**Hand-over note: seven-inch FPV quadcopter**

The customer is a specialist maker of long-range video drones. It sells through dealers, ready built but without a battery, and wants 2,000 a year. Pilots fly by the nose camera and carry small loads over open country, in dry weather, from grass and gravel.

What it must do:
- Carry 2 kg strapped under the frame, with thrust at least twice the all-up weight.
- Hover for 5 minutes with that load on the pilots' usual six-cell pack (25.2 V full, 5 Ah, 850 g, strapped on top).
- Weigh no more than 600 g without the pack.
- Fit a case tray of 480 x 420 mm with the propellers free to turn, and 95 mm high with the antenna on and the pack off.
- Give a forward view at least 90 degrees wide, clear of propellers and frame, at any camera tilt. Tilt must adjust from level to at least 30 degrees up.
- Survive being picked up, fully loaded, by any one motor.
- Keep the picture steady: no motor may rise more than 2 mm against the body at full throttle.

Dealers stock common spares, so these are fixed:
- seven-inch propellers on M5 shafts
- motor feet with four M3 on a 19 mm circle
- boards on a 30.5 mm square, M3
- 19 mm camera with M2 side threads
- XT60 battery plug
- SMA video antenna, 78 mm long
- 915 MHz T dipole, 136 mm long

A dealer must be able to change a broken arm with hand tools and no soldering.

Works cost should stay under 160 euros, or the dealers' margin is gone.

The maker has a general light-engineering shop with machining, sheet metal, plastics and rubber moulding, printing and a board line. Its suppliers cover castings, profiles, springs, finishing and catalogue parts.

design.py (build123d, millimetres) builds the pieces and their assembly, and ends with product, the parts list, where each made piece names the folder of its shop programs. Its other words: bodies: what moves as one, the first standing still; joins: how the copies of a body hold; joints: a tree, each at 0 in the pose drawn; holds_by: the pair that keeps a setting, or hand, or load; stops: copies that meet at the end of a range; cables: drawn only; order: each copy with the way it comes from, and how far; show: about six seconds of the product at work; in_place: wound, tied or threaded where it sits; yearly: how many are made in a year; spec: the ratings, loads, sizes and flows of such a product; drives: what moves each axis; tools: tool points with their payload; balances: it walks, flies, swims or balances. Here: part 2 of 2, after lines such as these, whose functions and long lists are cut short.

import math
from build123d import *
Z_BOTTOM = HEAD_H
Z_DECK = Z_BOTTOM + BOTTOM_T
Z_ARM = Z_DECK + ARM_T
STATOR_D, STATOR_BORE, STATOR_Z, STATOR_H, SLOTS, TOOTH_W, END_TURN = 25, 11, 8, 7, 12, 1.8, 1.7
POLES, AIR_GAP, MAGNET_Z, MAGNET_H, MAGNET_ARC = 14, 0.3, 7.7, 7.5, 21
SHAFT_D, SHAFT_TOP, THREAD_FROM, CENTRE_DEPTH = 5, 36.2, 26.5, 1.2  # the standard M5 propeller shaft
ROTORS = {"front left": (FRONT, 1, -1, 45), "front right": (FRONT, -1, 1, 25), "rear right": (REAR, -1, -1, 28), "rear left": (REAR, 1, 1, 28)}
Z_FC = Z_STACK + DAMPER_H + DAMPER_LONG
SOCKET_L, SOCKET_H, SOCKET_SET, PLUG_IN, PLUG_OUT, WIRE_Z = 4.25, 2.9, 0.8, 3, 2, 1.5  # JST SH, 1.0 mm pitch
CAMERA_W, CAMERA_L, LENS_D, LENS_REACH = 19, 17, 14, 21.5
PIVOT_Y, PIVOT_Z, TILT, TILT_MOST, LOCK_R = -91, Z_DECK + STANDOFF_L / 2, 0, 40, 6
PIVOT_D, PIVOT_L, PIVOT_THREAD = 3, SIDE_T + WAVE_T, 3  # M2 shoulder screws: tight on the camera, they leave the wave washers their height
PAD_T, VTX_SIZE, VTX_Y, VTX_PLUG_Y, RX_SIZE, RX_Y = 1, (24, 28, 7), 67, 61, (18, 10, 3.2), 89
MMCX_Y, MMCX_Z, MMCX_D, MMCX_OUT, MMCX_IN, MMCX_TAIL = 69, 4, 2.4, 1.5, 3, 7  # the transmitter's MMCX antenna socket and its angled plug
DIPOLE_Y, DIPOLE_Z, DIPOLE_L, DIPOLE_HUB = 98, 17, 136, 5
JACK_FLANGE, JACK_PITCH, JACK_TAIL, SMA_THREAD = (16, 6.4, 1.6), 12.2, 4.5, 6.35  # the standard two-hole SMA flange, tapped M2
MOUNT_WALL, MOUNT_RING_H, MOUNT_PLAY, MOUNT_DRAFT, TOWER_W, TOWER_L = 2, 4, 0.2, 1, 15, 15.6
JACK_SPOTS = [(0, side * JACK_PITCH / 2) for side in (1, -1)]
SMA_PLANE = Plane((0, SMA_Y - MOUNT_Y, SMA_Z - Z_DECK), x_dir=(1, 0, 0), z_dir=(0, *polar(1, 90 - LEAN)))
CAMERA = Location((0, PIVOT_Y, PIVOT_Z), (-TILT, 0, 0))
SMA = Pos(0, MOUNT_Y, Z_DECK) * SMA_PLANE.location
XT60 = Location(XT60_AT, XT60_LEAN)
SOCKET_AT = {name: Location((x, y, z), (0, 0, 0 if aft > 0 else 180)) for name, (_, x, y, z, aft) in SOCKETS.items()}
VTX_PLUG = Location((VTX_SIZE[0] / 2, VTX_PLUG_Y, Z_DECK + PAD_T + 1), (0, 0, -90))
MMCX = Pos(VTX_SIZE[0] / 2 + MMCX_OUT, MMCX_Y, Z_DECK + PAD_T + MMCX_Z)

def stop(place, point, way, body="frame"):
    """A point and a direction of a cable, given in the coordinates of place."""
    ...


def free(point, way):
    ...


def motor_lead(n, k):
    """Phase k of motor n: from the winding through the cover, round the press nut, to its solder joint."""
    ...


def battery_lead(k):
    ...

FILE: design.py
def harness(colours, route):
    """One thin wire a colour from pin 1 on, side by side at 1 mm; route gives a wire's stops from its offset."""
    return [{"d": 0.8, "finish": colour + " plastic", "through": route((len(colours) - 1) / 2 - k)} for k, colour in enumerate(colours)]


def at_plug(place, o, way):
    return stop(place, (o, PLUG_OUT, WIRE_Z), (0, way, 0))


CABLES = [
    *[motor_lead(n, k) for n in range(4) for k in range(3)], battery_lead(0), battery_lead(1),
    *harness(["black", "red", "white", "yellow", "green", "blue", "grey", "orange"], lambda o: [
        at_plug(SOCKET_AT["speed"], o, 1), free((-1.5 - o, -30, Z_FC - 0.7), (-0.3, 0, 1)), at_plug(SOCKET_AT["flight"], o, -1)]),
    *harness(["red", "black", "yellow"], lambda o: [
        at_plug(SOCKET_AT["camera"], o, 1), free((4 - o, -44, Z_FC + 4), (-0.2, -1, -0.1)), free((-o, -63, PIVOT_Z - 1), (0, -1, 0)),
        stop(CAMERA, (-o, CAMERA_L / 2 + 2, 5), (0, -1, 0), "camera")]),
    *harness(["red", "black", "green", "white", "yellow"], lambda o: [
        at_plug(SOCKET_AT["video"], o, 1), free((6 + o, 44, Z_FC + 3), (0.15, 1, 0)), free((14 + 0.7 * o, 56 - 0.7 * o, 23), (0.6, 0.5, -0.5)),
        free((18.5, VTX_PLUG_Y - o, 13), (0, 0.1, -1)), at_plug(VTX_PLUG, o, -1)]),
    *harness(["black", "red", "white", "blue"], lambda o: [
        at_plug(SOCKET_AT["radio"], o, 1), free((o - 6, 44, Z_FC + 3), (-0.15, 1, 0)), free((o - 15, 66, 21), (-0.2, 1, -0.5)),
        free((o - 16.5, 82, 11), (0, 1, -0.5)), free((-RX_SIZE[0] / 2, RX_Y - o, Z_DECK + PAD_T + RX_SIZE[2] / 2), (1, 0, 0))]),
    {"d": 1.8, "finish": "#b08060 plastic", "through": [
        stop(MMCX, (1.8, MMCX_TAIL, 0), (0, 1, 0)), free((8.5, RX_Y - 1, Z_DECK + 5.6), (-0.9, 1, 0)), free((0, DIPOLE_Y + 5, Z_DECK + 4), (0, 1, -0.05)),
        stop(SMA, (0, 0, -MOUNT_WALL - JACK_FLANGE[2] - JACK_TAIL), (0, 0, 1))]},
    {"d": 1.1, "finish": "black plastic", "through": [
        free((RX_SIZE[0] / 2, RX_Y + 1, Z_DECK + PAD_T + 2), (1, 0, 0)), free((17, RX_Y - 4, 12), (0, -1, 0.9)), free((6, 81, 16.5), (-1, 0, 0.1)),
        free((0, DIPOLE_Y - 7, DIPOLE_Z), (0, 1, 0))]},
]


# ---- Lists
def copies(name, first, count=1):
    return [f"{name}-{k}" for k in range(first, first + count)]


def put(names, way, travel):
    return {"put": names, "from": [round(v, 3) for v in way], "travel": travel}


def magnets(n):
    """The seven north and the seven south poles of motor n."""
    return [copy for name in ("Magnet", "Reverse magnet") for copy in copies(name, POLES // 2 * (n - 1) + 1, POLES // 2)]


def rotor_copies(n):
    """All that turns with motor n (1 to 4)."""
    propeller_name = f"Propeller {'CW' if n % 2 else 'CCW'}-{(n + 1) // 2}"
    return [*(f"{name}-{n}" for name in ("Bell cap", "Motor shaft", "Flux ring", "Preload ring", "Shaft washer", "Shaft screw", "Propeller nut")),
            propeller_name, *copies("Bearing inner ring", 2 * n - 1, 2), *magnets(n)]


def motor_joins(n):
    return [[f"Stator core-{n}", f"Motor base-{n}", "glue"], [f"Motor shaft-{n}", f"Bell cap-{n}", "press"], [f"Flux ring-{n}", f"Bell cap-{n}", "glue"],
            *[[magnet, f"Flux ring-{n}", "glue"] for magnet in magnets(n)],
            *[[ring, f"Motor base-{n}", "glue"] for ring in copies("Bearing outer ring", 2 * n - 1, 2)],  # retaining compound
            [f"Bearing inner ring-{2 * n}", f"Motor shaft-{n}", "press"],
            [f"Shaft screw-{n}", f"Motor shaft-{n}", "glue"], *[[screw, f"Motor base-{n}", "glue"] for screw in copies("Motor screw", 4 * n - 3, 4)],  # thread lock
            [f"Lead cover-{n}", ("Front arm-1", "Front arm-2", "Rear arm-2", "Rear arm-1")[n - 1], "glue"]]  # double-sided tape


def motor_steps(n):
    """Once its glue has cured, each bell is spun on its shaft and balanced to G6.3 (0.06 g mm) with dabs of epoxy putty inside the ring's skirt."""
    bell = [{"put": [f"Bell cap-{n}"]}, put([f"Motor shaft-{n}"], BELOW, 25), put([f"Flux ring-{n}"], BELOW, 20),
            put(magnets(n)[:POLES // 2], BELOW, 15), put(magnets(n)[POLES // 2:], BELOW, 15)]
    motor = [{"put": [f"Motor base-{n}"]}, put([f"Bearing outer ring-{2 * n - 1}", f"Bearing inner ring-{2 * n - 1}"], BELOW, 10),
             put([f"Bearing outer ring-{2 * n}", f"Bearing inner ring-{2 * n}"], ABOVE, 10), put([f"Stator core-{n}", f"Stator winding-{n}"], ABOVE, 20),
             put([f"@bell {n}"], ABOVE, 25), put([f"Preload ring-{n}"], BELOW, 8), put([f"Shaft washer-{n}"], BELOW, 8), put([f"Shaft screw-{n}"], BELOW, 10)]
    return [{"group": f"bell {n}", "steps": bell}, {"group": f"motor {n}", "steps": motor}, put([f"@motor {n}"], ABOVE, 15)]


ABOVE, BELOW, LEFT, RIGHT, AHEAD, AFT = (0, 0, 1), (0, 0, -1), (1, 0, 0), (-1, 0, 0), (0, -1, 0), (0, 1, 0)
SMA_AXIS = tuple(SMA_PLANE.z_dir)
JACK_WAY = [round(-9 * v, 2) for v in SMA_AXIS]
XT60_AXIS = tuple(Plane(XT60).z_dir)
CARBON, BLACK_ALLOY = {"material": "carbon fibre laminate", "finish": "#262627 plastic"}, "#2b2b2e anodised"  # carbon-epoxy; the arms lie lengthwise along its fibres
STATOR = "wound stator 2507, 12 slots, 1300 rpm/V, 25.2 V 45 A"
CAMERA_UNIT = "FPV camera 19 mm with brass threads, 5 V 0.6 W"
XT60_UNIT = "battery plug XT60H, 60 A"


def made(folder, material, finish, **more):
    return {"folder": folder, "material": material, "finish": finish, **more}


def bought(name, finish, material, grams, **more):
    return {"bought": name, "finish": finish, "material": material, "grams": grams, **more}


def thread(male, d, pitch, start, end):
    return {"male": male, "d": d, "pitch": pitch, "from": start, "to": end}


product = {
    "name": "7-inch carbon FPV quadcopter",
    "yearly": 2000,
    "pieces": {
        "Top plate": {"folder": "top_plate", **CARBON},
        "Bottom plate": {"folder": "bottom_plate", **CARBON},
        "Clamp plate": {"folder": "clamp_plate", **CARBON},
        "Front arm": {"folder": "front_arm", **CARBON},
        "Rear arm": {"folder": "rear_arm", **CARBON},
        "Camera plate": {"folder": "camera_plate", **CARBON},
        "Standoff": made("standoff", "aluminium 6061-T6", BLACK_ALLOY),
        "Lead cover": made("lead_cover", "PVC", "#2c2c30 plastic"),
        "Motor base": made("motor_base", "aluminium 7075-T6", BLACK_ALLOY),
        "Bell cap": made("bell_cap", "aluminium 7075-T6", "#55565a anodised"),
        "Flux ring": made("flux_ring", "mild steel S235", "#222224 paint"),
        "Motor shaft": made("motor_shaft", "stainless steel 420", "stainless steel", threads=[thread(True, SHAFT_D, 0.8, [0, 0, SHAFT_TOP], [0, 0, THREAD_FROM])]),
        "Propeller CW": made("propeller_cw", "PA6-GF30", "#1c1c20 plastic"),
        "Propeller CCW": made("propeller_ccw", "PA6-GF30", "#1c1c20 plastic"),
        "Damper": made("damper", "silicone", "#e8741a plastic"),
        "Tail mount": made("tail_mount", "TPU", "black plastic"),
        "Transmitter pad": made("transmitter_pad", "foam", "black rubber"),
        "Receiver pad": made("receiver_pad", "foam", "black rubber"),
        "Capacitor pad": made("receiver_pad", "foam", "black rubber"),
        "Speed controller": made("speed_controller", "FR4", "black plastic"),
        "Flight controller": made("flight_controller", "FR4", "black plastic"),
        "Plate screw": {"bought": "ISO7380 M3x8", "finish": "stainless steel"},
        "Motor screw": {"bought": "ISO7380 M3x10", "finish": "stainless steel"},
        "Arm screw": {"bought": "ISO7380 M3x14", "finish": "stainless steel"},
        "Stack screw": {"bought": "ISO7380 M3x30", "finish": "stainless steel"},
        "Shaft screw": {"bought": "ISO7380 M2.5x5", "finish": "stainless steel"},
        "Shaft washer": {"bought": "ISO7089 M2.5", "finish": "brass"},
        "Jack screw": {"bought": "ISO4762 M2x4", "finish": "blackened steel"},
        "Camera screw": bought("socket shoulder screw M2, shoulder 3 x 2.5", "blackened steel", "steel", 0.5, threads=[thread(True, 2, 0.4, [0, 0, -PIVOT_L], [0, 0, -PIVOT_L - PIVOT_THREAD])]),
        "Wave washer": bought("light wave spring washer 3.2 x 5.5, 0.9 high when free, 60 N/mm", "blackened steel", "spring steel", 0.02),
        "Press nut": {"bought": "CLINCH M3", "finish": "stainless steel"},
        "Stack nut": {"bought": "ISO10511 M3", "finish": "zinc steel"},
        "Mount screw": {"bought": "ISO7380 M3x10", "finish": "stainless steel"},
        "Mount nut": {"bought": "ISO10511 M3", "finish": "blackened steel"},
        "Propeller nut": bought("flanged nylon-insert lock nut DIN 6926 M5", "zinc steel", "steel", 2, threads=[thread(False, SHAFT_D, 0.8, [0, 0, 0], [0, 0, 7.1])]),
        "Bearing inner ring": {"bought": "BEARING 684"},
        "Bearing outer ring": {"bought": "BEARING 684"},
        "Preload ring": {"bought": "ORING 4x1"},
        "Stator core": bought(STATOR, "#4d5a4c paint", "electrical steel M270-35A", 10.8),
        "Stator winding": bought(STATOR, "copper", "copper", 8),
        "Magnet": bought("arc magnet NdFeB N52H 5 x 7.5 x 1.6, north inside", "nickel", "neodymium", 0.45),
        "Reverse magnet": bought("arc magnet NdFeB N52H 5 x 7.5 x 1.6, south inside", "nickel", "neodymium", 0.45),
        "Solder joint": bought("solder Sn96.5Ag3Cu0.5", "tin", "tin", 0.1),
        "Main fuse": bought("surface-mount fuse, 125 A 75 V", "white plastic", "FR4", 1),
        "Capacitor": bought("sleeved polymer capacitor 680 uF 35 V, 9 mOhm, 6 A ripple at 125 C", "#1d1d1d plastic", "aluminium", 2),
        "Stack socket": bought("socket JST SM08B-SRSS-TB", "#eee8d5 plastic", "PA6", 0.15),
        "Stack plug": bought("plug JST SHR-08V-S", "white plastic", "PA6", 0.1),
        "Camera socket": bought("socket JST SM03B-SRSS-TB", "#eee8d5 plastic", "PA6", 0.08),
        "Camera plug": bought("plug JST SHR-03V-S", "white plastic", "PA6", 0.05),
        "Radio socket": bought("socket JST SM04B-SRSS-TB", "#eee8d5 plastic", "PA6", 0.1),
        "Radio plug": bought("plug JST SHR-04V-S", "white plastic", "PA6", 0.06),
        "Video socket": bought("socket JST SM05B-SRSS-TB", "#eee8d5 plastic", "PA6", 0.11),
        "Video plug": bought("plug JST SHR-05V-S", "white plastic", "PA6", 0.07),
        "Antenna plug": bought("angled MMCX plug", "gold", "brass", 0.5),
        "Camera": bought(CAMERA_UNIT, "#1a1a1c plastic", "ABS", 7.5, threads=[
            thread(False, 2, 0.4, [side * CAMERA_W / 2, y, 0], [side * (CAMERA_W / 2 - 4), y, 0]) for side in (1, -1) for y in (0, LOCK_R)]),
        "Camera glass": bought(CAMERA_UNIT, "#10101c plastic", "glass", 0.3),
        "Video transmitter": bought("video transmitter 5.8 GHz with heat sink, 7 to 26 V 7.5 W", BLACK_ALLOY, "aluminium", 11),
        "Receiver": bought("radio receiver 915 MHz in heat-shrink sleeve, 5 V 0.1 A", "#55555c plastic", "FR4", 1.2),
        "Cable tie": bought("cable tie 2.5 x 100", "black plastic", "PA6", 0.25, flexible=True),
        "Lead tie": bought("cable tie 2.5 x 100", "black plastic", "PA6", 0.1, flexible=True),
        "Dipole tie": bought("cable tie 2.5 x 100", "black plastic", "PA6", 0.2, flexible=True),
        "Dipole": bought("T dipole antenna 915 MHz", "black plastic", "PVC", 3),
        "Antenna jack": bought("SMA jack with two-hole flange", "gold", "brass", 3.5, threads=[
            thread(True, SMA_THREAD, 0.706, [0, 0, 7], [0, 0, 0]), *[thread(False, 2, 0.4, [x, y, -MOUNT_WALL], [x, y, -MOUNT_WALL - JACK_FLANGE[2]]) for x, y in JACK_SPOTS]]),
        "Video antenna": bought("antenna 5.8 GHz, circular, SMA", "#202228 plastic", "PC", 8, threads=[thread(False, SMA_THREAD, 0.706, [0, 0, 3], [0, 0, 7])]),
        "Battery plug": bought(XT60_UNIT, "#f5b028 plastic", "PA6", 1.4),
        "Plug sheath": bought(XT60_UNIT, "#303032 plastic", "PA6", 0.9),
        "Plug pin": bought(XT60_UNIT, "gold", "brass", 1.2),
    },
    "bodies": {"frame": ["Bottom plate-1"], **{f"{name} rotor": rotor_copies(n) for n, name in enumerate(ROTORS, 1)},
               "camera": ["Camera-1", "Camera glass-1", *copies("Camera screw", 1, 4), *copies("Wave washer", 1, 4)]},
    "joins": [
        *[join for n in range(1, 5) for join in motor_joins(n)],
        *[[nut, "Clamp plate-1", "press"] for nut in copies("Press nut", 1, 8)],  # their knurls cut into the plate, and are drawn at the holes' size
        *[[screw, nut, "glue"] for screw, nut in zip(copies("Arm screw", 1, 4) + copies("Stack screw", 1, 4), copies("Press nut", 1, 8))],  # thread lock
        *[[screw, post, "glue"] for screw, post in zip(copies("Plate screw", 1, 16), 2 * copies("Standoff", 1, 8))],  # thread lock
        *[[screw, "Camera-1", "glue"] for screw in copies("Camera screw", 1, 4)], *[[screw, "Antenna jack-1", "glue"] for screw in copies("Jack screw", 1, 2)],  # thread lock
        *[[part, "Speed controller-1", "solder"] for part in (*copies("Solder joint", 1, 12), *copies("Capacitor", 1, 2), "Stack socket-1", "Main fuse-1")],
        *[[part, "Flight controller-1", "solder"] for part in ("Stack socket-2", "Camera socket-1", "Radio socket-1", "Video socket-1")],
        *[[f"{name} plug-{k}", f"{name} socket-{k}", "press"] for name, k in (("Stack", 1), ("Stack", 2), ("Camera", 1), ("Radio", 1), ("Video", 1))],
        *[[plug, "Video transmitter-1", "press"] for plug in ("Video plug-2", "Antenna plug-1")],  # all seven plugs hold by their makers' ribs or rings and pull out by hand
        ["Transmitter pad-1", "Bottom plate-1", "glue"], ["Video transmitter-1", "Transmitter pad-1", "glue"], ["Cable tie-1", "Video transmitter-1", "tie"],
        ["Receiver pad-1", "Bottom plate-1", "glue"], ["Receiver-1", "Receiver pad-1", "glue"],
        ["Capacitor pad-1", "Bottom plate-1", "glue"], ["Capacitor-1", "Capacitor pad-1", "glue"],
        *[[can, "Capacitor pad-2", "glue"] for can in copies("Capacitor", 1, 2)],
        ["Lead tie-1", "Standoff-5", "tie"], ["Lead tie-2", "Standoff-6", "tie"],
        *[[tie, part, "tie"] for tie in copies("Dipole tie", 1, 2) for part in ("Dipole-1", "Tail mount-1")],
    ],
    "joints": [
        *[{"name": f"{name} rotor", "type": "hinge", "on": "frame", "moves": f"{name} rotor", "at": [side * arm[0][0], arm[0][1], Z_ARM + STATOR_Z], "axis": [0, 0, sense]}
          for name, (arm, side, sense, _) in ROTORS.items()],
        {"name": "camera tilt", "type": "hinge", "on": "frame", "moves": "camera", "at": [0, PIVOT_Y, PIVOT_Z], "axis": [-1, 0, 0],
         "range": [-TILT, TILT_MOST - TILT], "holds_by": ["Wave washer-2", "Camera plate-1"]},
    ],
    "stops": [{"joint": "camera tilt", "at": end, "between": ["Camera screw-2", "Camera plate-1"]} for end in (-TILT, TILT_MOST - TILT)],
    # 7.3 mN m/A at 25 A and 45 A. At 22,000 rpm a propeller takes 0.26 N m and gives 20 N; 3.4 kg hovers at 14,000 rpm and 0.11 N m.
    "drives": [{"joint": f"{name} rotor", "by": [f"Stator core-{n}", f"Flux ring-{n}"], "rated": 0.18, "peak": 0.33, "speed": 132000} for n, name in enumerate(ROTORS, 1)],
    "tools": [{"on": "Bottom plate-1", "at": [0, 0, Z_BOTTOM], "payload_kg": 2}],  # the user straps the load under the frame and the pack on top
    "balances": True,
    # Rails
    #   VBAT, 25.2 V: the user's six-cell pack, XT60, two 12 AWG leads, speed controller J1 and its 125 A main fuse. 35 A in a loaded hover, 140 A for seconds at full throttle, 180 A at the drives' peak.
    #     The board bears the rated 25 A in all four motors steadily (100 A), plug and leads 60 A; all bear the peak for seconds only.
    #     Four 0.5 mOhm shunts (1 W each at the peak) read up to 260 A.
    #     Two polymer cans share the 15 A of ripple of a loaded hover (0.5 W each); 32 ceramics of 10 uF, one more at each half bridge and a suppressor diode take the spikes.
    #   VSTACK, 25.2 V, 0.6 A: from VBAT through a 1.5 A fuse and the stack harness to the flight controller's two converters, which bear 36 V.
    #   +10V, 0.1 A: converter on the speed controller, for its four gate drivers. +3V3, 0.05 A: its regulator, for its four processors.
    #   +12V, 0.65 A: converter on the flight controller, for the transmitter alone.
    #   +5V, 0.5 A: converter on the flight controller, for camera, receiver and regulator. +3V3, 0.2 A: its regulator, for processor, gyro, barometer and overlay chip.
    # Loads
    #   Motors 1 to 4, 25 A rated and 45 A peak: one bridge each on the speed controller (J11 to J14), three 18 AWG leads. No encoders (back-EMF), no brakes.
    #   Throttle signals and pack current: eight-way stack harness, one wire spare. Camera: three-way harness. Receiver: four-way. Transmitter: five-way.
    #   No two sockets of a board take the same plug. Transmitter and receiver have one coaxial lead each.
    # Stop: the radio's arming switch or loss of signal stops all four bridges; pulling the XT60 isolates the craft. One main fuse serves the four bridges, which have no switch;
    #   the flight controller reads the pack's voltage and current, warns the pilot, and pulls the throttle back to 60 A after 5 s above it.
    "cables": CABLES,
    "order": [  # bottom plate, arms and clamp plate lie in a nest, which holds the arms by their motor holes until their screws are tight
        {"put": ["Bottom plate-1"]},
        *[put([name], ABOVE, 10) for name in ("Front arm-1", "Front arm-2", "Rear arm-1", "Rear arm-2")],
        {"group": "clamp", "steps": [{"put": ["Clamp plate-1"]}, put(copies("Press nut", 1, 8), ABOVE, 5)]}, put(["@clamp"], ABOVE, 10),
        put(copies("Arm screw", 1, 4), BELOW, 16), put(copies("Stack screw", 1, 4), BELOW, 32),
        put(copies("Plate screw", 1, 8), BELOW, 10), put(copies("Standoff", 1, 8), ABOVE, 15),
        *[step for n in range(1, 5) for step in motor_steps(n)], put(copies("Motor screw", 1, 16), BELOW, 12),
        put(["Transmitter pad-1", "Receiver pad-1"], ABOVE, 10), put(["Video transmitter-1", "Receiver-1"], ABOVE, 10), {"put": ["Cable tie-1"], "in_place": "tied"},
        {"group": "speed controller", "steps": [{"put": ["Speed controller-1"]}, put(["Stack socket-1", "Main fuse-1"], ABOVE, 5), put(["Capacitor-1"], BELOW, 10),
                                                put(["Capacitor pad-2"], ABOVE, 5), put(["Capacitor-2"], ABOVE, 10), put(copies("Damper", 1, 4), ABOVE, 8)]},
        put(["Capacitor pad-1"], ABOVE, 10), put(["@speed controller"], ABOVE, 35), {"put": copies("Lead tie", 1, 2), "in_place": "tied"},
        put(copies("Solder joint", 1, 12), ABOVE, 5), put(copies("Lead cover", 1, 4), ABOVE, 8), put(["Stack plug-1"], AHEAD, 5),
        {"group": "flight controller", "steps": [{"put": ["Flight controller-1"]}, put(["Stack socket-2", "Camera socket-1", "Radio socket-1", "Video socket-1"], ABOVE, 5),
                                                 put(copies("Damper", 5, 4), BELOW, 8)]},
        put(["@flight controller"], ABOVE, 20), put(copies("Stack nut", 1, 4), ABOVE, 8),
        {"group": "tail", "steps": [{"put": ["Tail mount-1"]}, {"put": ["Antenna jack-1"], "path": [JACK_WAY, [0, 0, -20]]}, put(copies("Jack screw", 1, 2), SMA_AXIS, 10)]},
        put(["@tail"], ABOVE, 35), put(copies("Mount screw", 1, 2), BELOW, 12), put(copies("Mount nut", 1, 2), ABOVE, 8), put(["Antenna plug-1"], LEFT, 6),
        put(["Dipole-1"], ABOVE, 22), {"put": copies("Dipole tie", 1, 2), "in_place": "tied"},
        *[{"group": f"pivot {k}", "steps": [{"put": [f"Camera screw-{k}"]}, put([f"Wave washer-{k}"], RIGHT if k < 3 else LEFT, 6)]} for k in range(1, 5)],
        {"group": "nose", "steps": [{"put": ["Camera-1", "Camera glass-1"]}, put(["Camera plate-1"], LEFT, 5), put(["Camera plate-2"], RIGHT, 5),
                                    *[put([f"@pivot {k}"], LEFT if k < 3 else RIGHT, 8) for k in range(1, 5)]]},
        put(["@nose"], ABOVE, 38),
        put(["Stack plug-2", "Camera plug-1"], AHEAD, 5), put(["Radio plug-1", "Video plug-1"], AFT, 5), put(["Video plug-2"], LEFT, 5),
        put(["Top plate-1"], ABOVE, 15), put(copies("Plate screw", 9, 8), ABOVE, 10),
        put(["Video antenna-1"], SMA_AXIS, 10), put(["Battery plug-1", "Plug sheath-1", "Plug pin-1", "Plug pin-2"], XT60_AXIS, 10),
        put([*copies("Propeller CW", 1, 2), *copies("Propeller CCW", 1, 2)], ABOVE, 18), put(copies("Propeller nut", 1, 4), ABOVE, 10),
    ],
    "show": [
        {"move": {"camera tilt": 25}, "seconds": 1},
        {"move": {f"{name} rotor": 360 for name in ROTORS}, "seconds": 1.5},
        {"move": {f"{name} rotor": 3240 for name in ROTORS}, "seconds": 3, "steady": True},
        {"move": {"camera tilt": 0}, "seconds": 0.7},
    ],
    "spec": {"grams": 590, "volts": 25.2, "mates": [["Motor shaft-1", "M5"], ["Bottom plate-1", "holes 30.5"]]},
}
